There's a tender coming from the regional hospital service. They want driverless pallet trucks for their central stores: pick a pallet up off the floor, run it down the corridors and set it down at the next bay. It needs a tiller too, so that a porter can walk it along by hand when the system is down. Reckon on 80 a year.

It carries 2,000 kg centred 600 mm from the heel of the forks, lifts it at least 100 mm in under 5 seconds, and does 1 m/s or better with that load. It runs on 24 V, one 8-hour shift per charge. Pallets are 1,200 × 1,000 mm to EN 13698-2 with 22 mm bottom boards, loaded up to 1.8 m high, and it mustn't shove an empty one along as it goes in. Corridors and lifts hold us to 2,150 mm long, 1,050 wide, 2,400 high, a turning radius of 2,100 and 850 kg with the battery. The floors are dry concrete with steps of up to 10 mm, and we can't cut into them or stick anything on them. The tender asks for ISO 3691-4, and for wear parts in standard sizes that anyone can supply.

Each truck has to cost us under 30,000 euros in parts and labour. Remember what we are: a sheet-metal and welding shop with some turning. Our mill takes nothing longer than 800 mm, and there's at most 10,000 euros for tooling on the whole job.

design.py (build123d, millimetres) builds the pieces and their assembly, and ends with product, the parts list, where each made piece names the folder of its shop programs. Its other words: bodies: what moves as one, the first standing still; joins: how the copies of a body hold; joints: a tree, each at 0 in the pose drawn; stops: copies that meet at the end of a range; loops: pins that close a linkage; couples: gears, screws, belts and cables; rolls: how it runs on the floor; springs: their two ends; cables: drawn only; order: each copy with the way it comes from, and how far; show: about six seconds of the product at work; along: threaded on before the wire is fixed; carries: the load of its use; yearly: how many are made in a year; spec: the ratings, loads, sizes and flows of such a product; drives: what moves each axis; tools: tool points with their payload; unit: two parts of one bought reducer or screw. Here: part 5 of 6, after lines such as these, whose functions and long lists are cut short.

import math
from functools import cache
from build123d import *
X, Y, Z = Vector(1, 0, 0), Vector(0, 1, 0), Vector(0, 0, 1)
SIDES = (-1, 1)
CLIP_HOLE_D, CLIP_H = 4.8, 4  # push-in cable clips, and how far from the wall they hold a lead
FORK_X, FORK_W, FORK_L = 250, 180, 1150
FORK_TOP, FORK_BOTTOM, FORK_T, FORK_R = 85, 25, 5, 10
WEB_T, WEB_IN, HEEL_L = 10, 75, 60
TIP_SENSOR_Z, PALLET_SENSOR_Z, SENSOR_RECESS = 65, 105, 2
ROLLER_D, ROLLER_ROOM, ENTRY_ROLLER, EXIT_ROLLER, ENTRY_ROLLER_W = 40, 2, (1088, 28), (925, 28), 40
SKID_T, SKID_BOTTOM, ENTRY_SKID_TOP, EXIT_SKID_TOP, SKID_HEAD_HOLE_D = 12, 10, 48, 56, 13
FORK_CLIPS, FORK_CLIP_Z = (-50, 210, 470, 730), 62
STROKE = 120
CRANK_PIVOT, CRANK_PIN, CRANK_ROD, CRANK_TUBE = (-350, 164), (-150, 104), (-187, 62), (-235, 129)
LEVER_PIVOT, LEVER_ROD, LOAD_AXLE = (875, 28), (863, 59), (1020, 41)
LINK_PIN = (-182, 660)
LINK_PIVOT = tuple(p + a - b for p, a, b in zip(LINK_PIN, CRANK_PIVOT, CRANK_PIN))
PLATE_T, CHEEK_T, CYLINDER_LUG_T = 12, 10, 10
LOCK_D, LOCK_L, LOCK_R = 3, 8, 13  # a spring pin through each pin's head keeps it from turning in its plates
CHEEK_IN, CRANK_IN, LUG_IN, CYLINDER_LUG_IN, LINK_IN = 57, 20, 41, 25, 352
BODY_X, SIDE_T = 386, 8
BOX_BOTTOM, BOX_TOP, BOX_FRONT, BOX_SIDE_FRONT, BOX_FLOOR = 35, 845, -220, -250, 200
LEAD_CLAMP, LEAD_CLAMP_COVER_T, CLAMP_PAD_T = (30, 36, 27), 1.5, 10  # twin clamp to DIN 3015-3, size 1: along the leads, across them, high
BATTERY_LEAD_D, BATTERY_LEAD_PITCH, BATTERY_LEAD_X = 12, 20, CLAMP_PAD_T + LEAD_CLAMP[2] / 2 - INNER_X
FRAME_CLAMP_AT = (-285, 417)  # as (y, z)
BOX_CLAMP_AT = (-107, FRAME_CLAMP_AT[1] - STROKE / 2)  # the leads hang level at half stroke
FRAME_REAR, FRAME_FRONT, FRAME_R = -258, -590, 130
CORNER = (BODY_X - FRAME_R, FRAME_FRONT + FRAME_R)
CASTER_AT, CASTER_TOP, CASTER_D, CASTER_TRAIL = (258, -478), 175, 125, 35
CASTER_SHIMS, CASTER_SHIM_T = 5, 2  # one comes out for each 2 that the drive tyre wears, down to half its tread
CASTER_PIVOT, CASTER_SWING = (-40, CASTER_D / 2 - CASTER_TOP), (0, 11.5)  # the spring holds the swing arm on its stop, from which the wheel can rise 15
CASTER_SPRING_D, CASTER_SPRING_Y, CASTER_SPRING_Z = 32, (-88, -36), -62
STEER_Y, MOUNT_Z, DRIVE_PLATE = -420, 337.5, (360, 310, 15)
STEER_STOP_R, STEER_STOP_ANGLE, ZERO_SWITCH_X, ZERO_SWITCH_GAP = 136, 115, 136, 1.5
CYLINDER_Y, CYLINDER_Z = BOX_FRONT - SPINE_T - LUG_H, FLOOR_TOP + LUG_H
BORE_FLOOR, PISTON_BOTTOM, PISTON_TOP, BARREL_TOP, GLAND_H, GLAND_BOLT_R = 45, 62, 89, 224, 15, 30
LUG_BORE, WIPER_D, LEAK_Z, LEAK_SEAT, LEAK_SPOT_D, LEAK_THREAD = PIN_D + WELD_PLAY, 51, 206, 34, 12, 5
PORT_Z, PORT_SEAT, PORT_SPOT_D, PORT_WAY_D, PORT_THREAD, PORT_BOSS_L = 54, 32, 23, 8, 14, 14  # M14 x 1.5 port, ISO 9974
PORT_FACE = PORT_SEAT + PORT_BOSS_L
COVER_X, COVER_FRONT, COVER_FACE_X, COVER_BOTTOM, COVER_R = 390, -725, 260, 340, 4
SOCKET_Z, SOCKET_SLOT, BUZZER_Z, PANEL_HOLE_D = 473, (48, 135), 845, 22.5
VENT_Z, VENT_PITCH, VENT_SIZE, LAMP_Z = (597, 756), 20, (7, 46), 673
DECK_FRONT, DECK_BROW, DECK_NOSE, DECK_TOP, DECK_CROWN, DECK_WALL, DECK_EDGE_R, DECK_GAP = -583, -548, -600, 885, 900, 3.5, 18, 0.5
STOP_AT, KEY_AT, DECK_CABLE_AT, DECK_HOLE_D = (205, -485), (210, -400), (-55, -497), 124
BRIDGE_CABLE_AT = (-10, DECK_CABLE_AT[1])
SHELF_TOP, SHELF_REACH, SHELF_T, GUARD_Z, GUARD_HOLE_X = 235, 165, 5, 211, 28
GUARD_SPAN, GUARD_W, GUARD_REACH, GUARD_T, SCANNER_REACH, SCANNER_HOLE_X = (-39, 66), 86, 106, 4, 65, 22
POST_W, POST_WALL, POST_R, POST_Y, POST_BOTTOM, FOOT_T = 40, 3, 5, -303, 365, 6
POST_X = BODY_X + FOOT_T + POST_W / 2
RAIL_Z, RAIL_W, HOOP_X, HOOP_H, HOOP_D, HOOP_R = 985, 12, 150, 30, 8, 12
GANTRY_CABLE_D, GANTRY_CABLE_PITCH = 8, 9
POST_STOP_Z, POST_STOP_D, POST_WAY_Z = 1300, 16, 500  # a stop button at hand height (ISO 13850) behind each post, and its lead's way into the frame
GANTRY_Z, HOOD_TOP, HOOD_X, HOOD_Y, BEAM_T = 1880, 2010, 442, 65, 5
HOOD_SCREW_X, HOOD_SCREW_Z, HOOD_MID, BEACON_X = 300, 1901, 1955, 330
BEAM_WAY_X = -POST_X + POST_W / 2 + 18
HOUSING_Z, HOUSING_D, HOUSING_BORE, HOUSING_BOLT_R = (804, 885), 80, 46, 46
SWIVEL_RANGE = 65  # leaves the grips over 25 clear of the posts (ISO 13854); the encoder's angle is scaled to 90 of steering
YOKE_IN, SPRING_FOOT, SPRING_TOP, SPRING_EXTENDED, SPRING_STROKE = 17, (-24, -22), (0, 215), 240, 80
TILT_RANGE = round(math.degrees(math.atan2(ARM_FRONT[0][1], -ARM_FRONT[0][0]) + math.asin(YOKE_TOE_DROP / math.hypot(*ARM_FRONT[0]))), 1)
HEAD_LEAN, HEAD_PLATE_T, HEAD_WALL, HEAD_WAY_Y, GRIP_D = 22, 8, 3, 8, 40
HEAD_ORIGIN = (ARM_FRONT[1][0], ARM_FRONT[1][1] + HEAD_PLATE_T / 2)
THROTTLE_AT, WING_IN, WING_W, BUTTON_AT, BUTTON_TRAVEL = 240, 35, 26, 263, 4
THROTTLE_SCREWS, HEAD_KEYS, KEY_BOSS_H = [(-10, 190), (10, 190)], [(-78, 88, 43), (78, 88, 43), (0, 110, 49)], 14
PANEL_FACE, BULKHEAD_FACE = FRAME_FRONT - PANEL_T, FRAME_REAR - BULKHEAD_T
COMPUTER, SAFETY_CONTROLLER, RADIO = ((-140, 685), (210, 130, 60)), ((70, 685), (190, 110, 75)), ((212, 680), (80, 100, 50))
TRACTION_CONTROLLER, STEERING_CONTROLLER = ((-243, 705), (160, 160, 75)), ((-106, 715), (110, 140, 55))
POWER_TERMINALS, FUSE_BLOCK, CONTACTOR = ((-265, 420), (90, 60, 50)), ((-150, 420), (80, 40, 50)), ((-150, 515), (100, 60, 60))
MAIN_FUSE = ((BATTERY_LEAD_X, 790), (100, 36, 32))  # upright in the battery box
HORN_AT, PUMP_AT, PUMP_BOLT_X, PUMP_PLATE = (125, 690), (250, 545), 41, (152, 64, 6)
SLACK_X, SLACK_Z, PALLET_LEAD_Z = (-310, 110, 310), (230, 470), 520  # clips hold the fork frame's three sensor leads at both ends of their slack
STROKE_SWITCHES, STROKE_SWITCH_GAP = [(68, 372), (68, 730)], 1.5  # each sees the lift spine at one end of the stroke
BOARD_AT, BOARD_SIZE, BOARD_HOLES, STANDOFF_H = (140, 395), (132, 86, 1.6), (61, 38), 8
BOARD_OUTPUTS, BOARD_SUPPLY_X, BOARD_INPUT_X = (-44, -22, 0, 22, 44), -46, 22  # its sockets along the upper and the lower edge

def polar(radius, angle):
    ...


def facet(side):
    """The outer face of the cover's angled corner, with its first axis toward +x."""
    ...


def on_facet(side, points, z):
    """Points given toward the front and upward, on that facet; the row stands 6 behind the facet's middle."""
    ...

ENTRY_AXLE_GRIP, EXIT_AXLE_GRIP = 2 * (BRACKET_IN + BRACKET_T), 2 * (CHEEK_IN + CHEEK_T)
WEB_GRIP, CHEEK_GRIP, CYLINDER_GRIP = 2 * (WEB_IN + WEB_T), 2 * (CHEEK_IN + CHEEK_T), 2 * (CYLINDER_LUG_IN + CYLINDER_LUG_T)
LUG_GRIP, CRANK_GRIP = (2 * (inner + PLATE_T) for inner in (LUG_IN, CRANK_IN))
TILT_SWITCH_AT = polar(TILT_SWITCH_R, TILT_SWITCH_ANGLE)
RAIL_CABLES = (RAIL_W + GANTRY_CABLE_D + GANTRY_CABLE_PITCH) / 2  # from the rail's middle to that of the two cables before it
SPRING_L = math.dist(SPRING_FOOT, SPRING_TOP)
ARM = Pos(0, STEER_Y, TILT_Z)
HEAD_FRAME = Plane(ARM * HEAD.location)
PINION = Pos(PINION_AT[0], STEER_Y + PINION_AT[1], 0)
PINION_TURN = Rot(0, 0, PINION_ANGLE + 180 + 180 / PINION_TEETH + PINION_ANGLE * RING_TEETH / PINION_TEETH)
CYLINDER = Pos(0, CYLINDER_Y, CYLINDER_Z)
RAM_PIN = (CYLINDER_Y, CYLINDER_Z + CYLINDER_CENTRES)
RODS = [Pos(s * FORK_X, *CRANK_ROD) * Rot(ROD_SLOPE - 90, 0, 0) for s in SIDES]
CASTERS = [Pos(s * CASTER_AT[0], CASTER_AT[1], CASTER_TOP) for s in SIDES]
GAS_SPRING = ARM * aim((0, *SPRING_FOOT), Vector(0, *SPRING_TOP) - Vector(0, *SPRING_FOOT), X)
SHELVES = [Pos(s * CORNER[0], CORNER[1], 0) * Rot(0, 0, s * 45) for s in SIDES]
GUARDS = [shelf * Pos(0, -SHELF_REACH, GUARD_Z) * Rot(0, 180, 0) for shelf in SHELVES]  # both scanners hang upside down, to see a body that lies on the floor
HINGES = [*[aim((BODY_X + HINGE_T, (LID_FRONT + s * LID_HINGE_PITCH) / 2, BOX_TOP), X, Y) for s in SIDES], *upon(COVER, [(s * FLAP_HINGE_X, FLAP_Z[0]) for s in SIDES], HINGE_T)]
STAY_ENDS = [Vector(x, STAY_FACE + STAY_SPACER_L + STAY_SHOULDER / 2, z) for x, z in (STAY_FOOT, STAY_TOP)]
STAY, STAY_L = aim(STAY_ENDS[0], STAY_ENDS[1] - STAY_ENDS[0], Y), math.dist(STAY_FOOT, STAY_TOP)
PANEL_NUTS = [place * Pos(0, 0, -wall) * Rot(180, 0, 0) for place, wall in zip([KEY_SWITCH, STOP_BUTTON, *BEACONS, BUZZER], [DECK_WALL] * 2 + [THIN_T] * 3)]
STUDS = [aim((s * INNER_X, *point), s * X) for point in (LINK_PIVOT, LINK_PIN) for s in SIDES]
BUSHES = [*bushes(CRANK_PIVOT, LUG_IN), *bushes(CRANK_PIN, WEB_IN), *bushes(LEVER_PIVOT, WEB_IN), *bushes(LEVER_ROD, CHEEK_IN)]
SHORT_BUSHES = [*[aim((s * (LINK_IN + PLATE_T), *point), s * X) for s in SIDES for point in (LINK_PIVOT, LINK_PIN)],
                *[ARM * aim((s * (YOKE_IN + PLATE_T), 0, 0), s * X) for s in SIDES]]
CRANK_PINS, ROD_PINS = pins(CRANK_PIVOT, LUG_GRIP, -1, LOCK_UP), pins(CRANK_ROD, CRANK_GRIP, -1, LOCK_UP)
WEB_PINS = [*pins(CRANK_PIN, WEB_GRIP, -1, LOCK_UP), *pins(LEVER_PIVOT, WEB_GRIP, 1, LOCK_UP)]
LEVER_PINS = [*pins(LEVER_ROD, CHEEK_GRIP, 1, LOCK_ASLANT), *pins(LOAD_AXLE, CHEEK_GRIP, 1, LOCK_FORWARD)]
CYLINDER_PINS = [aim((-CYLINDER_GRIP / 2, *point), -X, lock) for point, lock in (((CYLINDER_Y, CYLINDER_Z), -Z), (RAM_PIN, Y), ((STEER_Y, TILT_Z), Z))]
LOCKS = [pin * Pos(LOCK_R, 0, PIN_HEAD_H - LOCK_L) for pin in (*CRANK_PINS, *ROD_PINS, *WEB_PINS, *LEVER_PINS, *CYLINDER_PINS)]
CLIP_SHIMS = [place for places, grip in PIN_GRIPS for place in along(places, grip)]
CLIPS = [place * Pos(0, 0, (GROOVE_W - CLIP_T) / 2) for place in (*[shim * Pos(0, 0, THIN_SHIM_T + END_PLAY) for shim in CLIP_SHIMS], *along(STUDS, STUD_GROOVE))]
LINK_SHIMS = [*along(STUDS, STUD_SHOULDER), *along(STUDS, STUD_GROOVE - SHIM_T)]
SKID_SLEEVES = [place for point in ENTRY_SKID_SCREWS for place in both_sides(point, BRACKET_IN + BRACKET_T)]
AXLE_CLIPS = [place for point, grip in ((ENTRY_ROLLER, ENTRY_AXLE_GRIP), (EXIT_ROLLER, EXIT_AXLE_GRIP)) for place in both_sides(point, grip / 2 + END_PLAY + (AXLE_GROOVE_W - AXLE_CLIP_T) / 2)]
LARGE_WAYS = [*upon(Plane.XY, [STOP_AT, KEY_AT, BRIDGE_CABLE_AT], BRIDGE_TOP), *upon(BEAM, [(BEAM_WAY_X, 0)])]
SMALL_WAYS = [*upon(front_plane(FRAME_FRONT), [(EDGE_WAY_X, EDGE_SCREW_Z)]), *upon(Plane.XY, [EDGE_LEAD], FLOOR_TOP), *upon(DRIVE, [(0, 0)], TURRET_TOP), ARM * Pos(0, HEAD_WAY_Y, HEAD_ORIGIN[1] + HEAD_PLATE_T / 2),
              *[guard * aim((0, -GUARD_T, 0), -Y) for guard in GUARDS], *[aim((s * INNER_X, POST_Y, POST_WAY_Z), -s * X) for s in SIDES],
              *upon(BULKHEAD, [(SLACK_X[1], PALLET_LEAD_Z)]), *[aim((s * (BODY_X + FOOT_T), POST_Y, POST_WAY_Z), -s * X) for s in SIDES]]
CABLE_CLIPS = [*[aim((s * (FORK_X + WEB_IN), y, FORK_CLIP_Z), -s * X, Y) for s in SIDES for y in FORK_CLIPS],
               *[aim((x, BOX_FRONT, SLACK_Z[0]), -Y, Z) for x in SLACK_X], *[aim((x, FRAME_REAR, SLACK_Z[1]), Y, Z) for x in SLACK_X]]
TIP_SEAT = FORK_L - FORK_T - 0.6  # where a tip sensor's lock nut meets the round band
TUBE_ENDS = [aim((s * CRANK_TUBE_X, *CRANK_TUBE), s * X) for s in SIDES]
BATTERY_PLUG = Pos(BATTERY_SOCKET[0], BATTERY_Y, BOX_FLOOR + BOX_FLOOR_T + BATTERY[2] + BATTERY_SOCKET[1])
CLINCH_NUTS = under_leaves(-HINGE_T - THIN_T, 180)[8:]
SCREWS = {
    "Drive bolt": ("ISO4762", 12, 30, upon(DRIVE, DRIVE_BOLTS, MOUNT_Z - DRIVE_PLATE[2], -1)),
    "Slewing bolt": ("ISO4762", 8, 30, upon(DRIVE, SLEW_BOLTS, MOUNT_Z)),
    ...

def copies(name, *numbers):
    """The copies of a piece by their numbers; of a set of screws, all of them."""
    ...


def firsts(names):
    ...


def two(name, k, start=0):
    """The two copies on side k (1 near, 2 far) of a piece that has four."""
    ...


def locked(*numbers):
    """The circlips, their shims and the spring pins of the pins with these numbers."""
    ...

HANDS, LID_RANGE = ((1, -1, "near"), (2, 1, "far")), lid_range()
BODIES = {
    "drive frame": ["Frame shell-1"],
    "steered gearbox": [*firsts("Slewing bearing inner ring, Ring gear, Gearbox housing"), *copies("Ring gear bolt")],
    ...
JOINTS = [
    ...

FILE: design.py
    {"name": "steering pinion", "type": "hinge", "on": "drive frame", "moves": "steering pinion", "at": PINION.position + MOUNT_Z * Z, "axis": Z},
    {"name": "steering rotor", "type": "hinge", "on": "drive frame", "moves": "steering rotor", "at": PINION.position + (MOUNT_Z + 130) * Z, "axis": Z},
    {"name": "cylinder swing", "type": "hinge", "on": "drive frame", "moves": "barrel", "at": CYLINDER.position, "axis": X},
    {"name": "lift", "type": "slide", "on": "barrel", "moves": "ram", "at": CYLINDER.position + BARREL_TOP * Z, "axis": Z, "range": [0, STROKE]},
    {"name": "crank", "type": "hinge", "on": "drive frame", "moves": "crank", "at": [FORK_X, *CRANK_PIVOT], "axis": X},
    {"name": "fork frame", "type": "hinge", "on": "crank", "moves": "fork frame", "at": [FORK_X, *CRANK_PIN], "axis": X},

    # Its own weight holds the lid shut; from 30 degrees on, the gas spring and the hinges' friction hold it up, and at the end it stands past centre.
    {"name": "lid", "type": "hinge", "on": "fork frame", "moves": "lid", "at": HINGES[0].position, "axis": Y, "range": [0, LID_RANGE], "holds_by": ["Fixed hinge leaf-1", "Moving hinge leaf-1"]},
    {"name": "stay swing", "type": "hinge", "on": "fork frame", "moves": "stay rod", "at": STAY_ENDS[0], "axis": Y},
    {"name": "stay", "type": "slide", "on": "stay rod", "moves": "stay tube", "at": (STAY * Pos(0, 0, 100)).position, "axis": Plane(STAY).z_dir,
     "range": [round(SPRING_EXTENDED - SPRING_STROKE - STAY_L, 1), round(SPRING_EXTENDED - STAY_L, 1)]},
    {"name": "flap", "type": "hinge", "on": "drive frame", "moves": "flap", "at": HINGES[2].position, "axis": X, "range": [0, 180], "holds_by": ["Fixed hinge leaf-3", "Moving hinge leaf-3"]},
    {"name": "tiller swivel", "type": "hinge", "on": "drive frame", "moves": "tiller column", "at": [0, STEER_Y, sum(HOUSING_Z) / 2], "axis": Z, "range": [-SWIVEL_RANGE, SWIVEL_RANGE], "holds_by": ["Friction ring-1", "Tiller column-1"]},
    {"name": "tiller tilt", "type": "hinge", "on": "tiller column", "moves": "tiller arm", "at": ARM.position, "axis": X, "range": [0, TILT_RANGE], "holds_by": "hand"},  # let go, its gas spring raises it
    {"name": "gas spring swing", "type": "hinge", "on": "tiller column", "moves": "gas spring rod", "at": GAS_SPRING.position, "axis": X},
    {"name": "gas spring", "type": "slide", "on": "gas spring rod", "moves": "gas spring tube", "at": (GAS_SPRING * Pos(0, 0, 100)).position, "axis": Plane(GAS_SPRING).z_dir,
     "range": [round(SPRING_EXTENDED - SPRING_STROKE - SPRING_L, 1), round(SPRING_EXTENDED - SPRING_L, 1)]},
    {"name": "throttle", "type": "hinge", "on": "tiller arm", "moves": "throttle", "at": HEAD_FRAME.from_local_coords((0, THROTTLE_AT, 0)), "axis": X, "range": [-30, 30], "holds_by": ["Throttle case-1", "Throttle shaft-1"]},
    {"name": "belly button", "type": "slide", "on": "tiller arm", "moves": "belly button", "at": HEAD_FRAME.from_local_coords((0, 255, 0)), "axis": -HEAD_FRAME.y_dir, "range": [0, BUTTON_TRAVEL],
     "holds_by": ["Throttle case-1", "Belly switch plunger-1"]},
]
LOOPS = [
    {"between": ["ram", "fork frame"], "at": [0, *RAM_PIN], "axis": X},
    {"between": ["gas spring tube", "tiller arm"], "at": ARM.position + Vector(0, *SPRING_TOP), "axis": X},
    {"between": ["stay tube", "lid"], "at": STAY_ENDS[1], "axis": Y},
]
SPRINGS, CASTER_STOPS = [], []
for k, s, hand in HANDS:
    BODIES |= {
        f"{hand} link": [f"Upper link-{k}", *two("Short bush", k)],
        f"{hand} rod": [f"Push rod-{k}", f"Rod head-{k}", f"Rod end-{k}", f"Rod locknut-{k}", *two("Bush", k, 12)],
        f"{hand} lever": [*two("Lever cheek", k), f"Long boss-{k}", *two("Bush", k, 8), *copies("Lever pin", k, k + 2), *locked(k + 8, k + 10), *two("Wheel bearing inner ring", k), *two("Wheel shim", k),
                          *two("Pivot shim", k, 12), f"Exit axle-{k}", *two("Roller shim", k, 4), *two("Axle circlip", k, 4)],
        f"{hand} entry roller": [f"Entry roller-{k}"],
        f"{hand} exit roller": [f"Exit roller-{k}"],
        f"{hand} load wheel": [f"Load wheel core-{k}", f"Load wheel tyre-{k}", *two("Wheel bearing outer ring", k)],
        f"{hand} caster": [f"Caster fork-{k}", f"Caster spring-{k}"],
        f"{hand} caster arm": [f"Caster arm-{k}"],
        f"{hand} caster wheel": [f"Caster wheel-{k}"],
    }
    JOINTS += [
        {"name": f"{hand} link", "type": "hinge", "on": "drive frame", "moves": f"{hand} link", "at": [s * (LINK_IN + PLATE_T / 2), *LINK_PIVOT], "axis": X},
        {"name": f"{hand} rod", "type": "hinge", "on": "crank", "moves": f"{hand} rod", "at": [s * FORK_X, *CRANK_ROD], "axis": X},
        {"name": f"{hand} lever", "type": "hinge", "on": "fork frame", "moves": f"{hand} lever", "at": [s * FORK_X, *LEVER_PIVOT], "axis": X},
        {"name": f"{hand} load wheel", "type": "hinge", "on": f"{hand} lever", "moves": f"{hand} load wheel", "at": [s * FORK_X, *LOAD_AXLE], "axis": X},
        {"name": f"{hand} entry roller", "type": "hinge", "on": "fork frame", "moves": f"{hand} entry roller", "at": [s * FORK_X, *ENTRY_ROLLER], "axis": X},
        {"name": f"{hand} exit roller", "type": "hinge", "on": f"{hand} lever", "moves": f"{hand} exit roller", "at": [s * FORK_X, *EXIT_ROLLER], "axis": X},
        {"name": f"{hand} caster", "type": "hinge", "on": "drive frame", "moves": f"{hand} caster", "at": CASTERS[k - 1].position - 18 * Z, "axis": Z},
        {"name": f"{hand} caster arm", "type": "hinge", "on": f"{hand} caster", "moves": f"{hand} caster arm", "at": CASTERS[k - 1].position + Vector(0, *CASTER_PIVOT), "axis": X, "range": CASTER_SWING},
        {"name": f"{hand} caster wheel", "type": "hinge", "on": f"{hand} caster arm", "moves": f"{hand} caster wheel", "at": [s * CASTER_AT[0], CASTER_AT[1] + CASTER_TRAIL, CASTER_D / 2], "axis": X},
    ]
    LOOPS += [
        {"between": [f"{hand} link", "fork frame"], "at": [s * (LINK_IN + PLATE_T / 2), *LINK_PIN], "axis": X},
        {"between": [f"{hand} rod", f"{hand} lever"], "at": [s * FORK_X, *LEVER_ROD], "axis": X},
    ]
    seats = [CASTERS[k - 1].position + Vector(0, y, CASTER_SPRING_Z) for y in CASTER_SPRING_Y]
    SPRINGS.append({"copy": f"Caster spring-{k}", "from": [f"{hand} caster", seats[0]], "to": [f"{hand} caster arm", seats[1]]})
    CASTER_STOPS += [{"joint": f"{hand} caster arm", "at": angle, "between": [f"Caster arm-{k}", f"Caster fork-{k}"]} for angle in CASTER_SWING]


def joined(how, base, *others):
    return [[other, base, how] for other in others]


def pressed(name, *walls):
    """Each copy of a piece in turn, pressed into its wall."""
    return [[f"{name}-{k}", wall, "press"] for k, wall in enumerate(walls, 1)]


# The welds are MAG seams; the sheet cover's are TIG.
JOINS = [
    *joined("weld", "Frame shell-1", *firsts("Frame floor, Cross beam, Bridge, Clamp pad"), *copies("Link stud", 1, 2), *copies("Bumper arm", 1, 2), *copies("Bumper rest", 1, 2), *copies("Scanner shelf", 1, 2), *copies("Gap guard", 1, 2)),
    *joined("weld", "Frame floor-1", *firsts("Cross beam, Controller bulkhead, Pump bulkhead"), *copies("Crank lug", 1, 2, 3, 4), *copies("Caster post", 1, 2), *copies("Cylinder lug", 1, 2)),
    *joined("weld", "Bridge-1", *firsts("Controller bulkhead, Pump bulkhead, Slot guard"), *copies("Deck post", 1, 2, 3, 4)),
    *joined("weld", "Box back-1", "Box floor-1", *copies("Fork", 1, 2), *copies("Heel plate", 1, 2), *firsts("Near box side, Far box side"), *copies("Fork web", 1, 2, 3, 4)),
    *joined("weld", "Box floor-1", "Box front-1", *copies("Fork web", 1, 2, 3, 4)),
    *joined("weld", "Box front-1", "Lift spine-1", "Stay foot-1", *copies("Lift rib", 1, 2), *firsts("Near box side, Far box side"), *copies("Fork web", 1, 2, 3, 4)),
    *joined("weld", "Lift spine-1", *copies("Lift rib", 1, 2), *copies("Cylinder lug", 3, 4)),
    *joined("weld", "Crank tube-1", *copies("Crank plate", 1, 2, 3, 4)),
    *joined("weld", "Electronics panel-1", *copies("Cover post", 1, 2, 3)),
    *joined("weld", "Front cover-1", "Cover top-1", "Flap stop-1"),
    *joined("weld", "Cross rail-1", "Cable hoop-1"),
    *joined("weld", "Tiller turret-1", "Tiller column-1", "Stop lug-1", *copies("Yoke cheek", 1, 2)),
    *joined("weld", "Near arm half-1", "Far arm half-1", "Arm back-1", "Head plate-1", "Arm spacer-1"),
    *joined("weld", "Far arm half-1", "Arm back-1", "Head plate-1", "Arm spacer-2"),
    *joined("weld", "Near box side-1", "Clamp pad-2"),
    *joined("weld", "Battery lid-1", "Stay lug-1", "Hinge doubler-1"),
    *joined("weld", "Drive plate-1", *copies("Steering stop", 1, 2)),
    *joined("weld", "Front strip-1", "Scanner shield-1"),
    *joined("weld", "Cylinder barrel-1", "Port boss-1"),
    *joined("press", "Cylinder gland-1", "Ram wiper-1"),
    *joined("press", "Front cover-1", *copies("Clinch nut", 1, 2, 3, 4)),
    *joined("press", "Service flap-1", *copies("Clinch nut", 5, 6, 7, 8)),
    *joined("clamp", "Slot guard-1", "Slot guard lip-1"),  # by the steel-cored jaws of the trim
    *joined("press", "Tiller housing-1", "Friction ring-1", *copies("Tiller bearing outer ring", 1, 2)),
    *joined("press", "Spring foot pin-1", *copies("Yoke cheek", 1, 2)),
    *joined("press", "Spring top pin-1", "Near arm half-1", "Far arm half-1"),
    *joined("press", "Battery-1", "Battery plug-1"),  # its contact springs hold it, and a hand pulls it out
    *pressed("Large cable bush", *["Bridge-1"] * 3, "Gantry beam-1"),
    *pressed("Small cable bush", *firsts("Frame shell, Frame floor, Tiller column, Head plate"), *copies("Scanner guard", 1, 2), *["Frame shell-1"] * 2,
             *firsts("Pump bulkhead, Near gantry post, Far gantry post")),
    *pressed("Deck cable bush", "Top deck-1"),
    *pressed("Window trim", *["Electronics panel-1"] * 2),
    *pressed("Blanking plug", "Frame shell-1", "Far box side-1"),
    *pressed("Cable clip", *["Fork web-1"] * 4, *["Fork web-4"] * 4, *["Box front-1"] * 3, "Controller bulkhead-1", *["Pump bulkhead-1"] * 2),
    *pressed("Eye bush", "Cylinder barrel-1", "Cylinder ram-1"),
    *pressed("Lock pin", *copies("Crank lug", 2, 3), *copies("Crank plate", 2, 3), *copies("Fork web", 2, 3, 1, 4), *copies("Lever cheek", 1, 4, 1, 4), *copies("Cylinder lug", 1, 3), "Near arm half-1"),
    *joined("snap", "Battery lid-1", "Lid pull-1"),
    *joined("tie", "Near gantry post-1", *copies("Post cable tie", 1, 2, 3)),
    *joined("tie", "Cross rail-1", *copies("Rail cable tie", 1, 2)),
    *[join for k in (1, 2, 3, 4) for join in joined("press", f"Entry skid-{k}", *copies("Skid sleeve", k, k + 4))],
    *joined("press", "Crank tube-1", *copies("Tube plug", 1, 2)),
    *joined("glue", "Belly switch plunger-1", "Belly button-1"),
    *joined("rests", "Box floor-1", "Battery-1"),
]
for k, s, hand in HANDS:
    JOINS += [
        *joined("weld", f"Caster post-{k}", f"Caster seat-{k}"),
        *joined("weld", f"Fork-{k}", f"Nose band-{k}", *two("Fork web", k)),
        *joined("weld", f"Heel plate-{k}", *two("Fork web", k)),
        *joined("weld", f"Nose band-{k}", *two("Fork web", k), *two("Nose bracket", k)),
        *joined("weld", f"{hand.title()} box side-1", f"Link stud-{k + 2}", *two("Battery stop", k)),
        *joined("weld", f"Short boss-{k}", *two("Crank plate", k)),
        *joined("weld", f"Crank boss-{k}", *two("Crank plate", k)),
        *joined("weld", f"Long boss-{k}", *two("Lever cheek", k)),
        *joined("weld", f"Push rod-{k}", f"Rod head-{k}"),
        *joined("weld", f"{hand.title()} gantry post-1", f"Post foot-{k}", "Cross rail-1", "Gantry beam-1"),
        *joined("weld", f"Post foot-{k}", f"Foot ledge-{k}"),
        *joined("press", f"Short boss-{k}", *two("Bush", k)),
        *joined("press", f"Crank boss-{k}", *two("Bush", k, 4)),
        *joined("press", f"Long boss-{k}", *two("Bush", k, 8)),
        *joined("press", f"Rod head-{k}", *two("Bush", k, 12)),
        *joined("press", f"Upper link-{k}", *two("Short bush", k)),
        *joined("press", f"Yoke cheek-{k}", f"Short bush-{k + 4}"),
        *joined("press", f"Load wheel core-{k}", *two("Wheel bearing outer ring", k)),
    ]


def put(names, way=None, travel=0):
    names = [names] if isinstance(names, str) else names
    return {"put": names, **({"from": way, "travel": travel} if way else {})}


def bring(names, *path):
    """Several straight moves, from the place outward."""
    return {**put(names), "path": list(path)}


def slid(name, places, numbers, travel, way=1):
    """Steps for copies that each go in along their own z; those that share a way go together."""
    steps = {}
    for k in numbers:
        steps.setdefault(tuple(round(way * v, 4) + 0 for v in Plane(places[k - 1]).z_dir), []).append(f"{name}-{k}")
    return [put(names, direction, travel) for direction, names in steps.items()]


def driven(name, *numbers):
    *_, length, places = SCREWS[name]
    return slid(name, places, numbers or range(1, len(places) + 1), length + 2)


def pinned(name, places, numbers, grip, clip_numbers):
    return [*slid(name, places, numbers, grip + 6), *slid("Lock pin", LOCKS, clip_numbers, LOCK_L + 2),
            *slid("Circlip shim", CLIP_SHIMS, clip_numbers, 6), *slid("Circlip", CLIPS, clip_numbers, 5)]


def lead_clamp(k, way_in):
    """The leads, with their lugs on, are laid between its halves."""
    return [bring(name, 65 * X, way_in) for name in (*two("Lead clamp half", k), f"Lead clamp cover-{k}", f"Lead clamp screw-{k}")]


def group(name, *steps):
    return {"group": name, "steps": list(steps)}


def each_side(name, travel, start=0):
    """The near and the far copy, each from its own side; a negative travel brings them from the middle."""
    return [put(f"{name}-{k + start}", math.copysign(1, s * travel) * X, abs(travel)) for k, s, _ in HANDS]


def hinged(first, way):
    """Two hinges and their screws."""
    return [*[put([f"Fixed hinge leaf-{k}", f"Moving hinge leaf-{k}"], way, 20) for k in (first, first + 1)], *driven("Hinge screw", *range(4 * first - 3, 4 * first + 5))]


def lever_steps(k, s, hand):
    """A wheel lever with its rod, its load wheel and its exit roller."""
    outward = [(2 * k - 1, -X), (2 * k, X)]
    return [
        group(f"{hand} rod", put(f"Push rod-{k}"), put(f"Rod head-{k}", Y, 30), *slid("Bush", BUSHES, (2 * k + 11, 2 * k + 12), 30),
              group(f"{hand} rod end", put(f"Rod end-{k}"), put(f"Rod locknut-{k}", Plane(RODS[0]).z_dir, 40)), put(f"@{hand} rod end", -Plane(RODS[0]).z_dir, 30)),
        group(f"{hand} load wheel", put([f"Load wheel core-{k}", f"Load wheel tyre-{k}"]), *[put([f"Wheel bearing outer ring-{n}", f"Wheel bearing inner ring-{n}"], way, 20) for n, way in outward]),
        group(f"{hand} lever", put(f"Long boss-{k}"), *[put(f"Lever cheek-{n}", way, 30) for n, way in outward], *slid("Bush", BUSHES, (2 * k + 7, 2 * k + 8), 30),
              put(f"@{hand} rod", Z, 60), put(two("Pivot shim", k, 12), Z, 40), *pinned("Lever pin", LEVER_PINS, [k], CHEEK_GRIP, [k + 8]),
              put(f"@{hand} load wheel", Z, 90), put(two("Wheel shim", k), Z, 50), *pinned("Lever pin", LEVER_PINS, [k + 2], CHEEK_GRIP, [k + 10]),
              put(f"Exit roller-{k}", -Z, 40), put(two("Roller shim", k, 4), -Z, 40), put(f"Exit axle-{k}", s * X, EXIT_AXLE_GRIP + 6), *slid("Axle circlip", AXLE_CLIPS, (2 * k + 3, 2 * k + 4), 5)),
    ]


LEAN, NORMAL = HEAD_FRAME.y_dir, HEAD_FRAME.z_dir
LID_GROUP = [copy for copy in BODIES["lid"] if not copy.startswith(("Moving hinge leaf", "Hinge screw"))]
ORDER = [
    put("Frame shell-1"), put("Frame floor-1", Y, 360), put("Cross beam-1", Y, 40), put(copies("Crank lug", 1, 3), -Z, 310), put(copies("Crank lug", 2, 4), -Z, 310),
    *[step for k, _, hand in HANDS for step in (group(f"{hand} caster mount", put(f"Caster seat-{k}"), put(f"Caster post-{k}", Z, 20)), put(f"@{hand} caster mount", -Z, 310))],
    put(copies("Cylinder lug", 1, 2), Y, 80), put(firsts("Controller bulkhead, Pump bulkhead"), Z, 480), *slid("Link stud", STUDS, (1, 2), 12, -1),
    put("Clamp pad-1", X, 15), put("Bridge-1", Z, 80), put("Slot guard-1", Y, 20), put(copies("Deck post", 1, 2, 3, 4), Z, 20), put(copies("Bumper arm", 1, 2), -Y, 20), *each_side("Bumper rest", 20), put(copies("Gap guard", 1, 2), Y, 50),
    *slid("Scanner shelf", [shelf * Rot(90, 0, 0) for shelf in SHELVES], (1, 2), 80),
    group("crank", put("Crank tube-1"), put("Crank plate-2", -X, 70), put("Crank plate-1", -X, 30), put("Crank plate-3", X, 70), put("Crank plate-4", X, 30),
          *each_side("Short boss", 80), *each_side("Crank boss", 120), *slid("Bush", BUSHES, range(1, 9), 30), *slid("Tube plug", TUBE_ENDS, (1, 2), 16)),
    *slid("Large cable bush", LARGE_WAYS, (1, 2, 3), 8), put("Small cable bush-1", -Y, 12), bring("Small cable bush-2", 30 * Z, -60 * Y),
    *slid("Small cable bush", SMALL_WAYS, [9], 12), *slid("Cable clip", CABLE_CLIPS, (12, 13, 14), 8), put("Blanking plug-1", X, 10),
    put("@crank", Y, 160), put(copies("Pivot shim", 1, 2, 3, 4), -Z, 50), *pinned("Crank pin", CRANK_PINS, (1, 2), LUG_GRIP, (1, 2)),
    *[put(copies("Caster shim", n, n + CASTER_SHIMS), -Z, 170) for n in range(CASTER_SHIMS, 0, -1)],
    *[put([f"Caster plate-{k}", f"Caster fork-{k}", f"Caster arm-{k}", f"Caster spring-{k}", f"Caster wheel-{k}"], -Z, 170) for k in (1, 2)], *driven("Caster bolt"),
    group("drive unit", put(firsts("Gearbox housing, Gearbox countershaft, Gearbox output shaft")), put(firsts("Wheel hub, Drive tyre"), -X, 90), *driven("Wheel bolt"),
          put("Ring gear-1", Z, 50), put(firsts("Slewing bearing inner ring, Slewing bearing outer ring"), Z, 30), *driven("Ring gear bolt"),
          group("drive plate", put("Drive plate-1"), put(copies("Steering stop", 1, 2), -Z, 20)), put("@drive plate", Z, 70), *driven("Slewing bolt"),
          group("traction motor", put(firsts("Traction motor stator, Traction motor rotor, Traction brake, Traction encoder")), put("Gearbox input pinion-1", -Z, 30), *driven("Input pinion screw")),
          put("@traction motor", Z, 100), *driven("Motor bolt"),
          group("steering gearmotor", put(firsts("Steering reducer, Steering reducer output, Steering motor stator, Steering motor rotor")), put("Pinion key-1", Plane(PINION_TURN).x_dir, 45)),
          put("@steering gearmotor", Z, 80), *driven("Reducer screw"), put("Steering pinion-1", -Z, 45), put("Pinion washer-1", -Z, 10), *driven("Pinion screw"), put("Steering zero switch-1", Z, 65)),
    put("@drive unit", -Z, 560), *driven("Drive bolt"),
    group("power pack", put("Pump unit-1"), put("Pump plate-1", Y, 20), *driven("Pump bolt")), put("@power pack", -Y, 340), *driven("Pump plate screw"),
    *[step for hand in HANDS for step in lever_steps(*hand)],
    group("cylinder", put("Cylinder barrel-1"), put("Port boss-1", -Y, 10), put("Eye bush-1", X, 45),
          group("ram", put("Cylinder ram-1"), put("Eye bush-2", X, 45), put("Piston seal-1", -Z, 30), {**put("Guide strip-1"), "in_place": "wound"}), put("@ram", Z, 185),
          group("gland", put("Cylinder gland-1"), put("Ram wiper-1", Z, 12)), put("@gland", Z, 110), *driven("Gland screw"), put(firsts("Port elbow, Leak fitting"), -Y, 15)),
    group("fork frame", put("Box back-1"), put(copies("Fork", 1, 2), Y, 20), put(copies("Fork web", 1, 2, 3, 4), -Z, 190), put(copies("Nose band", 1, 2), Y, 110), put(copies("Nose bracket", 1, 2, 3, 4), -Z, 40),
          put(copies("Heel plate", 1, 2), -Y, 220), put("Box floor-1", Z, 650), put("Box front-1", Z, 70), put("Near box side-1", -X, 20), put("Far box side-1", X, 20),
          put(copies("Battery stop", 1, 2, 3, 4), Z, 420), put("Clamp pad-2", X, 15), put("Stay foot-1", Z, 50), *slid("Link stud", STUDS, (3, 4), 12, -1),
          put("Lift spine-1", -Y, 40), put(copies("Lift rib", 1, 2), -Y, 40), put(copies("Cylinder lug", 3, 4), -Y, 30),
          bring(copies("Fork tip sensor", 1, 2), -10 * Y, -70 * Z), bring("Pallet sensor-1", -15 * Y, -90 * Z), *slid("Cable clip", CABLE_CLIPS, range(1, 12), 8),
          put("Blanking plug-2", X, 10), put("Main fuse-1", Z, 120), bring(copies("Fuse screw"), -50 * Y, 120 * Z), *lead_clamp(2, 520 * Z),
          put("@near lever", -Z, 90), put("@far lever", -Z, 90), put(copies("Pivot shim", 9, 10, 11, 12), -Z, 40), *pinned("Web pin", WEB_PINS, (3, 4), WEB_GRIP, (7, 8)),
          put(copies("Entry roller", 1, 2), -Z, 40), put(copies("Roller shim", 1, 2, 3, 4), -Z, 40), *each_side("Entry axle", 130), *slid("Axle circlip", AXLE_CLIPS, (1, 2, 3, 4), 5),
          put(copies("Entry skid", 1, 2, 3, 4), -Z, 40), *slid("Skid sleeve", SKID_SLEEVES, range(1, 9), SKID_T + 2), *driven("Entry skid screw"), put(copies("Exit skid", 1, 2, 3, 4), -Z, 40),
          *[bring(copies("Exit skid screw", *range(k, 9, 2)), 32 * s * X, -40 * Z) for k, s, _ in HANDS],
          put("@cylinder", -Y, 70), *pinned("Clevis pin", CYLINDER_PINS, [2], CYLINDER_GRIP, [14])),
    bring("@fork frame", -3 * Z, 260 * Y), put(copies("Pivot shim", 5, 6, 7, 8), -Z, 70), *pinned("Web pin", WEB_PINS, (1, 2), WEB_GRIP, (5, 6)),
    put(copies("Pivot shim", 17, 18, 19, 20), -Z, 45), *pinned("Rod pin", ROD_PINS, (1, 2), CRANK_GRIP, (3, 4)),
    *[bring(pin, -78 * X, -45 * Y, 220 * Z, -340 * Y) for pin in ("Clevis pin-1", "Lock pin-13")],
    bring("Circlip shim-13", 7 * X, -45 * Y, 220 * Z, -340 * Y), *slid("Circlip", CLIPS, [13], 5),
    *slid("Link shim", LINK_SHIMS, (1, 2, 3, 4), 24),
    *[step for k, s, hand in HANDS for step in (group(f"{hand} link", put(f"Upper link-{k}"), put(two("Short bush", k), s * X, 20)), bring(f"@{hand} link", -20 * s * X, -450 * Y))],
    *slid("Link shim", LINK_SHIMS, (5, 6, 7, 8), 6), *slid("Circlip", CLIPS, (16, 17, 18, 19), 5), *lead_clamp(1, -340 * Y),
    bring("Stroke switch-1", -40 * Y, 40 * X, 20 * Z, -340 * Y), bring("Stroke switch-2", -40 * Y, -20 * Z, -340 * Y), put("Horn-1", -Y, 340),
    bring("Traction controller-1", -5 * Y, -60 * Z, -340 * Y), bring("Steering controller-1", -5 * Y, -60 * Z, -340 * Y),
    bring("Fuse block-1", -10 * Y, -110 * X, -340 * Y), bring("Main contactor-1", -10 * Y, -110 * X, -340 * Y), bring(firsts("Power terminals, Precharge relay"), -340 * Y),
    *driven("Bulkhead screw", 1, 2, 3, 4, 5, 6, 7, 9, 11, 12, 13), bring(copies("Bulkhead screw", 8, 10), -100 * Y, 150 * Z, -240 * Y),
    group("tiller housing", put("Tiller housing-1"), put("Friction ring-1", Z, 50),
          *[put([f"Tiller bearing outer ring-{k}", f"Tiller bearing inner ring-{k}"], way, 20) for k, way in ((1, -Z), (2, Z))], put("Swivel stop-1", Z, 15), *driven("Swivel stop screw")),
    put("@tiller housing", Z, 90), *driven("Housing screw"),
    group("deck", put("Top deck-1"), put(firsts("Key switch, Emergency stop button"), Z, 40), *slid("Panel nut", PANEL_NUTS, (1, 2), 40), put("Deck cable bush-1", Z, 8)),
    put("@deck", Z, 100), put(copies("Deck washer", 1, 2), Z, 10), *driven("Deck screw"), put("Slot guard lip-1", Z, 45),
    group("tiller column", put("Tiller column-1"), put("Tiller turret-1", Z, 15), put("Stop lug-1", -Z, 20), put(copies("Yoke cheek", 1, 2), Z, 20), *slid("Short bush", SHORT_BUSHES, (5, 6), 20),
          put("Small cable bush-3", Z, 12), bring("Tilt switch-1", -16 * X, 40 * Z)),
    put("@tiller column", Z, 140), put("Column circlip-1", -Z, 40), bring(firsts("Tiller encoder, Tiller encoder hub"), -70 * Z, -240 * Y), bring(copies("Encoder screw"), -70 * Z, -240 * Y),
    bring(copies("Hub set screw"), -12 * Y, -50 * Z, -220 * Y),
    group("tiller arm", put("Near arm half-1"), put("Arm spacer-1", X, 20), group("far arm half", put("Far arm half-1"), put("Arm spacer-2", -X, 20)), put("@far arm half", X, 20),
          put("Arm back-1", Y, 30), put("Head plate-1", Z, 20), put("Small cable bush-4", Z, 12),
          put(firsts("Gas spring tube, Gas spring rod"), -Plane(GAS_SPRING).z_dir, 260), put("Spring top pin-1", X, 75)),
    put("@tiller arm", Z, 90), *pinned("Clevis pin", CYLINDER_PINS, [3], CYLINDER_GRIP, [15]), put(copies("Yoke spacer", 1, 2), -Y, 50), put("Spring foot pin-1", X, 70),
    put(firsts("Throttle case, Throttle shaft, Belly switch plunger"), NORMAL, 30), *driven("Throttle screw"),
    group("rear shell", put("Head rear shell-1"), put(copies("Head key", 1, 2, 3), -NORMAL, 30), put(copies("Key nut", 1, 2, 3), NORMAL, 40)),
    put("@rear shell", -NORMAL, 90), put("Head front shell-1", NORMAL, 60), *driven("Shell screw"), *driven("Pod screw"),
    *each_side("Throttle wing", 25), *driven("Wing screw"), put("Belly button-1", LEAN, 60),
    group("panel", put("Electronics panel-1"), put(copies("Cover post", 1, 2, 3), -Y, 20), put(copies("Window trim", 1, 2), -Y, 10),
          put(firsts("Vehicle computer, Safety controller, Wireless client, DC converter, Charge socket"), -Y, 140),
          *driven("Unit screw", *range(1, 9)), *driven("Socket screw"), put(copies("Standoff", 1, 2, 3, 4), -Y, 10), put("Output board-1", -Y, 130), *driven("Board screw")),
    put("@panel", -Y, 120), *driven("Panel screw"),
    put("Battery-1", Z, 650), put("Battery plug-1", -X, 30),
    group("lid", put("Battery lid-1"), put(firsts("Stay lug, Hinge doubler"), -Z, 100), put("Lid pull-1", Y, 20),
          put("Stay spacer-2", -Z, 100), put(firsts("Lid gas spring rod, Lid gas spring tube"), -Z, 100), bring("Stay screw-2", 30 * Y, -100 * Z)),
    # The gas spring's foot and the hinges are screwed on with the lid raised and the spring at its full length.
    put("@lid", Z, 110), *[{**step, "aside": dict.fromkeys(LID_GROUP, 150 * Z)} for step in (put("Stay spacer-1", Z, 40), put("Stay screw-1", Y, 30))], *hinged(1, X),
    group("bumper", put("Bumper plate-1"), put("Front contact edge-1", -Y, 20), put("Near contact edge-1", -X, 80), put("Far contact edge-1", X, 80), *driven("Edge screw")),
    bring("@bumper", 60 * Z, -460 * Y), put(copies("Bumper washer", 1, 2), Z, 10), *driven("Bumper bolt"),
    group("front strip", put("Front strip-1"), put("Scanner shield-1", Y, 20)),
    put(copies("Strip spacer", 1, 2), -Y, 120), put("@front strip", -Y, 80), *driven("Strip bolt"),
    *slid("Scanner guard", [guard * Rot(90, 0, 0) for guard in GUARDS], (1, 2), 60), *driven("Guard screw"), *slid("Small cable bush", SMALL_WAYS, (5, 6), 12),
    *[put([f"Safety scanner-{k}", f"Scanner window-{k}"], -Plane(GUARDS[k - 1]).y_dir, 90) for k in (1, 2)], *driven("Scanner screw"),
    group("hood", put("Gantry hood-1"), put(firsts("Navigation laser, Navigation laser window"), Z, 20), *driven("Laser screw"), put("Screen-1", -Y, 20), *driven("Screen screw"),
          put(copies("Beacon", 1, 2), Z, 40), *slid("Panel nut", PANEL_NUTS, (3, 4), 40)),
    group("gantry", put("Gantry beam-1"), put(firsts("Near gantry post, Far gantry post"), -Z, 20), put("Cross rail-1", Y, 40), put("Cable hoop-1", Z, 20), *each_side("Post foot", -20),
          put(copies("Foot ledge", 1, 2), -Z, 10), *slid("Small cable bush", SMALL_WAYS, (10, 11), 20), put(copies("Post emergency stop button", 1, 2), Y, 30),
          put("Large cable bush-4", Z, 8), put("Gantry terminal block-1", Z, 40), *driven("Unit screw", 9, 10), put("@hood", Z, 50), *driven("Hood screw")),
    put("@gantry", Z, 1200), *driven("Post bolt"), *slid("Small cable bush", SMALL_WAYS, (7, 8), 12),
    {**put([*copies("Post cable tie", 1, 2, 3), *copies("Rail cable tie", 1, 2)]), "in_place": "tied"},
    group("flap", put("Service flap-1"), *slid("Clinch nut", CLINCH_NUTS, (5, 6, 7, 8), 10), put("Flap pull-1", -Y, 20), *driven("Pull screw")),
    group("cover", put("Front cover-1"), put("Cover top-1", Z, 90), put("Flap stop-1", Y, 30), *slid("Clinch nut", CLINCH_NUTS, (1, 2, 3, 4), 10),
          put("Near turn lamp-1", facet(-1).z_dir, 20), put("Far turn lamp-1", facet(1).z_dir, 20), *driven("Lamp screw"),
          put("Buzzer-1", -Y, 40), *slid("Panel nut", PANEL_NUTS, [5], 40), put("@flap", -Y, 20), *hinged(3, -Y)),
    put("@cover", -Y, 440), *driven("Cover screw"),
]


def run(d, body, corners):
    """The points of a cable along corners on one body, each corner bent at 3.5 diameters."""
    corners = [Vector(c) for c in corners]
    ways = [(b - a).normalized() for a, b in zip(corners, corners[1:])]
    points = [(corners[0], ways[0])]
    for corner, before, after in zip(corners[1:], ways, ways[1:]):
        if before == after:
            continue
        half = math.radians(before.get_angle(after)) / 2
        leg, bulge = 3.5 * d * math.tan(half), 3.5 * d * (1 / math.cos(half) - 1)
        points += [(corner - before * leg, before), (corner + (after - before).normalized() * bulge, (before + after).normalized()), (corner + after * leg, after)]
    points.append((corners[-1], ways[-1]))
    return [[body, point, way] for (point, way), (last, _) in zip(points, [(Vector(), None), *points]) if (point - last).length > 1]


def cable(d, colour, *runs):
    """A cable through runs of corners; a run that begins with a name lies on that body, and between two runs the cable hangs free."""
    named = [corners if isinstance(corners[0], str) else ["drive frame", *corners] for corners in runs]
    return {"d": d, "finish": f"{colour} rubber", "through": [point for body, *corners in named for point in run(d, body, corners)]}


def plug(unit, face, x, drop):
    """The last corners of a cable that comes up into a unit's plug from a height below it."""
    (_, z), (_, height, depth) = unit
    return [(x, face - depth / 2, drop), (x, face - depth / 2, z - height / 2 - 10)]


def to_computer(x, z):
    return plug(COMPUTER, PANEL_FACE, x, z)


def to_safety(x, z, row=-1):
    """Its plugs stand in two rows; row 1 is the one next to the panel."""
    return plug(SAFETY_CONTROLLER, PANEL_FACE + 6 * row, x, z)


def safe_input(x):
    """The last corners of a cable that comes through the top of the panel's window into the safety controller."""
    return [(x, -550, 574), *to_safety(x, 574, 1)]


def to_traction(x, z):
    return plug(TRACTION_CONTROLLER, BULKHEAD_FACE, x, z)


def to_steering(x, z):
    return plug(STEERING_CONTROLLER, BULKHEAD_FACE, x, z)


def to_board(x, z):
    """The last corners of a cable that comes into a terminal on the board's upper or lower edge."""
    edge = BOARD_AT[1] + math.copysign(BOARD_SIZE[1] / 2 - 2, z - BOARD_AT[1])
    return [(BOARD_AT[0] + x, PANEL_FACE - STANDOFF_H - 6, height) for height in (z, edge)]


def in_head(*points):
    return [HEAD_FRAME.from_local_coords(point) for point in points]


def battery_cable(colour, side, *start):
    """Down the side of the box; it flexes between a split clamp there and one in the drive frame, and turns back onto its terminal."""
    x, half, ((box_y, box_z), (frame_y, frame_z)) = BATTERY_LEAD_X, LEAD_CLAMP[0] / 2, [(y, z + side * BATTERY_LEAD_PITCH / 2) for y, z in (BOX_CLAMP_AT, FRAME_CLAMP_AT)]
    stud = (-268, BULKHEAD_FACE - POWER_TERMINALS[1][2], FRAME_CLAMP_AT[1] + side * 22)
    box = [*start, (x, start[-1][1], box_z), (x, box_y - half, box_z)]
    return cable(BATTERY_LEAD_D, colour, ["fork frame", *box], [(x, frame_y + half, frame_z), (x, -358, frame_z), (stud[0], -358, stud[2]), stud])


def scanner_cable(side, *rest):
    """Round the frame's corner under the scanner's shelf."""
    bends = [(side * (CORNER[0] + u), CORNER[1] + v, GUARD_Z) for u, v in (polar(SHELF_REACH + SCANNER_REACH - 35, -45), polar(143, -45), polar(146, -68), polar(148, -90))]
    return cable(6, "yellow", [*bends, *rest])


def sensor_cable(x, start, *rest):
    """Under the battery box and up its front; it hangs slack between a clip there and one on the bulkhead."""
    box, frame, under = BOX_FRONT - CLIP_H, FRAME_REAR + CLIP_H, BOX_FLOOR - 12
    return cable(4, "black", ["fork frame", *start, (x, -90, under), (x, box, under), (x, box, SLACK_Z[0] + 6)], [(x, frame, SLACK_Z[1] - 6), *rest])


def fork_cable(side, *rest):
    """From the tip, past the wheel and its lever in the channel over the fork's outer web, then in clips along that web."""
    tail, channel, clipped = TIP_SEAT - 16, (WEB_IN + 3.5, FORK_TOP - FORK_T - FORK_R + 3.5), (WEB_IN - CLIP_H, FORK_CLIP_Z)
    stations = [(tail, 0, TIP_SENSOR_Z), (tail - 15, 0, TIP_SENSOR_Z), (tail - 15, 55, channel[1]), (1075, *channel), (830, *channel), (790, clipped[0], channel[1]), (750, *clipped), (-90, *clipped)]
    x, out, frame = side * SLACK_X[2], side * 350, FRAME_REAR + CLIP_H
    return sensor_cable(x, [(side * (FORK_X + u), y, z) for y, u, z in stations], (x, frame, 560), (out, frame, 560), (out, -530, 560), *rest)


def post_stop_cable(side, *rest):
    """Down inside the post and in through its foot."""
    x, inside = side * POST_X, side * 345
    return cable(4, "yellow", [(x, POST_Y, POST_STOP_Z - 7), (x, POST_Y, POST_WAY_Z), (inside, POST_Y, POST_WAY_Z), (inside, rest[0][1], POST_WAY_Z), *rest])


def lamp_cable(side, *rest):
    seat = facet(side).from_local_coords((*on_facet(side, [(0, 0)], LAMP_Z)[0], 0))
    inside = seat - 28 * facet(side).z_dir
    return cable(4, "black", [seat, inside, (inside.X, inside.Y, rest[0][2]), *rest])

def gantry_cable(side, start, *rest):
    """Tied to the near post and to the cross rail, then low over the deck, under the tiller's sweep, into the deck's grommet, beside its twin."""
    apart, post_x = side * GANTRY_CABLE_PITCH / 2, (POST_W + GANTRY_CABLE_D) / 2 - POST_X
    y, rail_y, (hole_x, hole_y), lying = POST_Y + apart, POST_Y - RAIL_CABLES + apart, DECK_CABLE_AT, DECK_CROWN + 7
    post = [(BEAM_WAY_X, y, start[-1][2]), (BEAM_WAY_X, y, GANTRY_Z - 20), (post_x, y, GANTRY_Z - 55), (post_x, y, RAIL_Z + 70), (-369, rail_y, RAIL_Z + 35), (-350, rail_y, RAIL_Z), (apart - 106, rail_y, RAIL_Z)]
    deck = [(apart - 100, -385, lying + 2), (apart - 122, hole_y + apart, lying - 1.5), (hole_x - 9, hole_y + apart, lying), (BRIDGE_CABLE_AT[0], hole_y + apart, 853), (BRIDGE_CABLE_AT[0], hole_y + apart, rest[0][2])]
    return cable(GANTRY_CABLE_D, "black", [*start, *post, *deck, *rest])


# Power rail: 24 V from the battery through its 175 A plug, the 160 A fuse beside it, the power terminals and the safety contactor, on 35 mm2 cable. It feeds
#   the traction controller (250 A): the traction motor's three phases (200 A at peak), its encoder and, through the safety controller, its brake (1.5 A);
#   the steering controller (60 A, fused): the steering motor (42 A at peak), its encoder, the zero switch and, through the safety controller, its brake (0.4 A);
#   the power pack (75 A), through its 100 A fuse and the contactor on its motor. The computer does not lift and accelerate at once.
#   The charge socket (80 A) joins the rail through its own 100 A fuse, ahead of the safety contactor.
#   The precharge relay bridges that contactor through a 5 A fuse and 10 ohm (2.4 A). The safety controller closes it 1 s ahead of the contactor:
#     the controllers' 18 mF are then within 0.1 V of the battery, and the contactor closes on some 6 A.
# Logic rail: 24 V 2 A from a 5 A fuse ahead of the safety contactor, through the key switch, to the logic input of each motor controller,
#   so that both of them, their CAN and the encoders that they feed stay alive through every stop.
# Control rail: 24 V 6 A from the DC converter, which hangs on the 10 A fuse and which the key switch turns on. It feeds
#   the vehicle computer: CAN to both controllers and the tiller's encoder; the stroke, fork tip and pallet sensors, the navigation laser,
#     the wireless client, the buzzer, and by the gantry's terminals the screen and the beacons;
#   the safety controller: two scanners, three contact edges in series, three stop buttons, the key's mode contacts, the charge socket's pilot,
#     the tilt switch, the tiller's head (it hands throttle and keys on to the computer) and the second channels of the traction and steering encoders,
#     by which it chooses the scanners' fields. Every stop opens both brakes' leads and both controllers' safe torque off;
#     a stop button, a contact edge or a charger in the socket also opens the safety contactor and the precharge relay;
#   the output board (4 A), through a relay of the safety controller, so that a stop also shuts the lowering valve: each turn lamp,
#     the horn, the lowering valve and the pump's contactor. There is no fan.
# Every lead ends in a plug or on a stud. Those of the lamps and the buzzer also part inside the cover, and those of the hood at the gantry's terminals.
# Inside the frame the leads are tied into looms; plugs and those ties are not drawn
NEAR_LAMP_OUT, HORN_OUT, VALVE_OUT, PUMP_OUT, FAR_LAMP_OUT = BOARD_OUTPUTS
PLUG_TAILS = [BATTERY_PLUG.position + Vector(-55, s * 14) for s in SIDES]
FUSE_Y, FUSE_ENDS = -SIDE_T - 18, [MAIN_FUSE[0][1] + s * (MAIN_FUSE[1][0] / 2 - 13) for s in SIDES]
LEAK_END = CYLINDER.position + Vector(0, -LEAK_SEAT - 15, LEAK_Z)
CABLES = [
    cable(12, "red", ["fork frame", PLUG_TAILS[1], PLUG_TAILS[1] - 50 * X, (BATTERY_LEAD_X, FUSE_Y, PLUG_TAILS[1].Z), (BATTERY_LEAD_X, FUSE_Y, FUSE_ENDS[1])]),
    battery_cable("red", -1, (BATTERY_LEAD_X, FUSE_Y, FUSE_ENDS[0])),
    battery_cable("black", 1, PLUG_TAILS[0], *[(BATTERY_LEAD_X, PLUG_TAILS[0].Y, z) for z in (PLUG_TAILS[0].Z, 800)], (BATTERY_LEAD_X, -48, 650)),
    cable(12, "red", [(-250, -298, 450), (-250, -298, 515), (-187, -298, 515)]),  # terminals to contactor
    cable(8, "red", [(-233, -295, 425), (-177, -295, 425)]),  # terminals to the charging and control fuses
    cable(10, "red", [(-150, -295, 485), (-150, -295, 440)]),  # contactor to the pump's fuse
    cable(4, "red", [(-170, -272, 440), (-170, -272, 465), (-280, -272, 465), (-280, -272, 515)]),  # precharge fuse to its relay
    cable(4, "red", [(-280, -272, 565), (-280, -272, 592), (-165, -272, 592), (-165, -272, 545)]),  # and on to the contactor's output
    cable(12, "red", [(-180, -300.5, 545), (-180, -300.5, 560), (-187, -300.5, 600), to_traction(-187, 0)[1]]),
    cable(12, "black", [(-283, -300.5, 450), to_traction(-283, 0)[1]]),
    *[cable(10, "orange", [(-86, y, 447), (x, y, 447), (x, y, 560), *to_traction(x, 560)]) for x, y in ((-222, -404), (-240, -420), (-258, -436))],
    cable(6, "grey", [(-29, STEER_Y, 535), (-204, STEER_Y, 535), *to_traction(-204, 575)]),  # traction encoder
    cable(5, "yellow", [(29, STEER_Y, 535), (70, STEER_Y, 535), *safe_input(70)]),  # its second channel
    cable(5, "black", [(54, STEER_Y, 500), (80, STEER_Y, 500), *safe_input(80)]),  # brake
    cable(5, "yellow", [*to_traction(-300, 585)[::-1], (-300, -400, 585), (-300, -470, 634), (120, -470, 634), *safe_input(120)]),  # brake feed and safe torque off
    cable(10, "red", [(-133, -313, 428), (-133, -360, 428), (-133, -360, 618), (100, -351, 618), (160, -351, 618)]),  # pump
    cable(10, "black", [(-283, -313, 410), (-283, -375, 410), (-283, -375, 645), (60, -375, 645), (120, -336, 645), (160, -336, 645)]),
    cable(12, "black", ["barrel", (26, CYLINDER_Y - PORT_FACE - 19, CYLINDER_Z + PORT_Z), (40, CYLINDER_Y - PORT_FACE - 19, CYLINDER_Z + PORT_Z)], [(100, -344, 480), (100, -344, PUMP_AT[1]), (174, -344, PUMP_AT[1])]),
    cable(4, "grey", ["barrel", LEAK_END, LEAK_END - 16 * Y, LEAK_END + Vector(30, -16)], [(110, -325, 585), (150, -325, 505), (193, -325, 505)]),
    cable(7, "red", to_steering(-122, 545)),
    cable(7, "black", [(-243, -279, 450), (-243, -279, 572), *to_steering(-139, 572)]),
    cable(9, "orange", [(-118, -468, 560.5), (-118, -468, 596), *to_steering(-110, 596)]),  # steering motor
    cable(6, "grey", [(-108, -498, 560.5), (-108, -498, 600), *to_steering(-97, 600)]),  # its encoder
    cable(5, "yellow", [(-128, -498, 560.5), (-128, -498, 620), (60, -498, 620), *safe_input(60)]),  # that encoder's second channel, and the steering brake
    cable(4, "yellow", [(-79, -297, 635), (-79, -297, 608), (-79, -455, 608), (130, -455, 608), *safe_input(130)]),  # the steering's brake feed and safe torque off
    cable(4, "black", [(ZERO_SWITCH_X, STEER_Y, MOUNT_Z + 16), (ZERO_SWITCH_X, STEER_Y, 578), (60, -350, 578), (-73, -350, 578), *to_steering(-73, 578)]),
    cable(5, "violet", [(-231, -308, 615), (-231, -308, 592), (-200, -316, 592), (-131, -316, 592), (-131, -298, 615), (-131, -298, 635)]),  # CAN between the controllers
    cable(5, "violet", [*to_steering(-85, 566)[::-1], (-85, -560, 566), *to_computer(-85, 566)]),
    *[cable(8, colour, [(-26, -625, z), (x, -625, z), (x, y, z), (x, y, 378), (lane, y, 378), (lane, -410, 378), (end, -350, 410), (end, -313, 410)])
      for colour, x, y, z, lane, end in (("red", -72, -530, 520, -185, -165), ("black", -82, -545, 533, -255, -255))],  # charge socket
    cable(4, "yellow", to_safety(20, SOCKET_Z + 70)),  # its pilot contacts
    cable(5, "red", [(-168, -313, 428), (-168, -345, 428), (-195, -375, 428), (-195, -560, 428), (-195, -560, 520), (-195, -620, 520), (-195, -620, 430)]),  # converter
    cable(5, "black", [(-241, -313, 428), (-241, -360, 428), (-207, -560, 428), (-207, -560, 520), (-207, -620, 520), (-207, -620, 430)]),
    cable(5, "black", [(KEY_AT[0], KEY_AT[1] - 4, DECK_CROWN - 36), (KEY_AT[0], KEY_AT[1] - 4, 770), (170, -560, 735), (-183, -560, 735), (-183, -560, 520), (-183, -620, 520), (-183, -620, 430)]),
    cable(5, "yellow", [(KEY_AT[0], KEY_AT[1] + 4, DECK_CROWN - 36), (KEY_AT[0], KEY_AT[1] + 4, 745), (140, -480, 640), *safe_input(140)]),  # manual or automatic
    cable(4, "red", [(-123, -285, 425), (-98, -285, 425), (-98, -335, 425), (-98, -335, 500), (-45, -345, 520), (-45, -345, 720),
                     *[(KEY_AT[0] + 6, KEY_AT[1] + 4, z) for z in (720, DECK_CROWN - 36)]]),  # logic fuse to key switch
    cable(4, "red", [*[(KEY_AT[0] + 6, KEY_AT[1] - 4, z) for z in (DECK_CROWN - 36, 705)], (130, -440, 705), (-172, -362, 705),
                     (-272, -362, 705), (-272, -362, 592), (-272, -308, 592), (-272, -308, 615)]),  # and on to the traction controller's logic
    cable(4, "red", [(-213, -292, 615), (-213, -292, 584), (-141, -282, 584), (-141, -282, 635)]),  # and from there to the steering controller's
    cable(6, "grey", [(-222, -625, 430), to_computer(-222, 0)[1]]),
    cable(6, "grey", [(-150, -632, 430), (-150, -632, 460), (-150, -655, 562), (10, -655, 562), *to_safety(10, 595)]),
    cable(6, "grey", [*to_safety(69, 500)[::-1], (48, -609, 440), (48, -609, 324), *to_board(BOARD_SUPPLY_X, 324)]),
    cable(5, "green", [*to_computer(-56, 590)[::-1], *to_safety(0, 590)]),
    cable(5, "green", [*to_computer(-64, 575)[::-1], (-30, -668, 575), (180, -668, 575), (212, -620, 575), plug(RADIO, PANEL_FACE, 212, 0)[1]]),
    cable(6, "grey", [*to_computer(-97, 552)[::-1], (-97, -680, 552), (-97, -680, 318), (BOARD_AT[0] + BOARD_INPUT_X, -680, 318), *to_board(BOARD_INPUT_X, 318)]),
    cable(4, "black", [(0, COVER_FRONT + 36, BUZZER_Z), (0, -674, BUZZER_Z), (0, -674, 595), (-74, -674, 595), *to_computer(-74, 595)]),
    cable(4, "black", [(STROKE_SWITCHES[0][0], -279, STROKE_SWITCHES[0][1]), (STROKE_SWITCHES[0][0], -305, 372), (150, -340, 372), (150, -562, 400), (-107, -562, 400), (-107, -562, 548), *to_computer(-107, 548)]),
    cable(4, "black", [(STROKE_SWITCHES[1][0], -279, STROKE_SWITCHES[1][1]), (STROKE_SWITCHES[1][0], -530, 730), (-116, -530, 730), (-116, -565, 560), *to_computer(-116, 560)]),
    fork_cable(-1, (-214, -560, 545), *to_computer(-214, 545)),
    fork_cable(1, (280, -535, 660), (-124, -535, 660), (-124, -565, 548), *to_computer(-124, 548)),
    sensor_cable(SLACK_X[1], [(0, -SIDE_T - 16, PALLET_SENSOR_Z), (0, -50, PALLET_SENSOR_Z)], (SLACK_X[1], FRAME_REAR + CLIP_H, SLACK_Z[1] + 15), (SLACK_X[1], -230, PALLET_LEAD_Z), (SLACK_X[1], -295, PALLET_LEAD_Z),
                 (158, -340, 412), (158, -555, 412), (-142, -555, 412), (-142, -565, 548), *to_computer(-142, 548)),  # pallet sensor
    cable(5, "violet", [(0, STEER_Y - 32, 789), (0, -475, 789), (-60, -475, 789), (-132, -530, 750), (-132, -565, 560), *to_computer(-132, 560)]),  # tiller encoder
    cable(6, "black", ["tiller arm", *in_head((0, 205, -9), (0, 25, -12)), *[ARM.position + Vector(0, *p) for p in ((HEAD_WAY_Y, HEAD_ORIGIN[1] + 18), (HEAD_WAY_Y, HEAD_ORIGIN[1] - 12), (16, SPRING_TOP[1] + 7), (22, 110))]],
          ["tiller column", *[ARM.position + Vector(-2, *p) for p in ((26, 20), (26, -10), (0, -25), (0, -150))]],
          [(-2, STEER_Y, 765), (-2, STEER_Y, 672), (100, -500, 672), *safe_input(100)]),
    cable(3, "black", ["tiller column", *[ARM.position + Vector(p) for p in ((9, TILT_SWITCH_AT[0], TILT_SWITCH_AT[1] - 4), (8, 17, -5), (3.8, 0, -24), (3.8, 0, -150))]],
          [(3.8, STEER_Y, 765), (3.8, STEER_Y, 690), (110, -490, 690), *safe_input(110)]),  # tilt switch
    *[cable(3, "black", ["tiller arm", *in_head((-x, y, 22 - height), (-x, y, z), (lane, y + 28, z), (lane, 205, z))]) for (x, y, height), lane, z in zip(HEAD_KEYS, (15, -6, 9), (-8, -10, -15))],
    gantry_cable(-1, [(0, POST_Y, HOOD_TOP), (0, POST_Y, 1935), (-320, POST_Y - GANTRY_CABLE_PITCH / 2, 1935)], (-170, -540, 705), (-170, -565, 545), *to_computer(-170, 545)),  # navigation laser
    gantry_cable(1, [(-242, POST_Y + GANTRY_CABLE_PITCH / 2, 1908)], (-156, -520, 680), (-156, -565, 545), *to_computer(-156, 545)),  # screen and beacons
    *[cable(4, "black", [(s * BEACON_X, POST_Y, HOOD_TOP - 36), (s * BEACON_X, POST_Y, 1958), (s * 290, POST_Y - 22, 1958), (x, POST_Y - 22, 1958), (x, POST_Y - 22, 1915)]) for s, x in ((-1, -225), (1, -175))],
    cable(6, "green", [(0, POST_Y - HOOD_Y, HOOD_MID), (0, POST_Y - 38, HOOD_MID), (-60, POST_Y - 38, 1905), (-110, POST_Y - 12, 1905), (-158, POST_Y - 12, 1905)]),  # screen
    cable(5, "yellow", [(*STOP_AT, DECK_CROWN - 36), (*STOP_AT, 556), (104, -520, 556), *to_safety(104, 556)]),
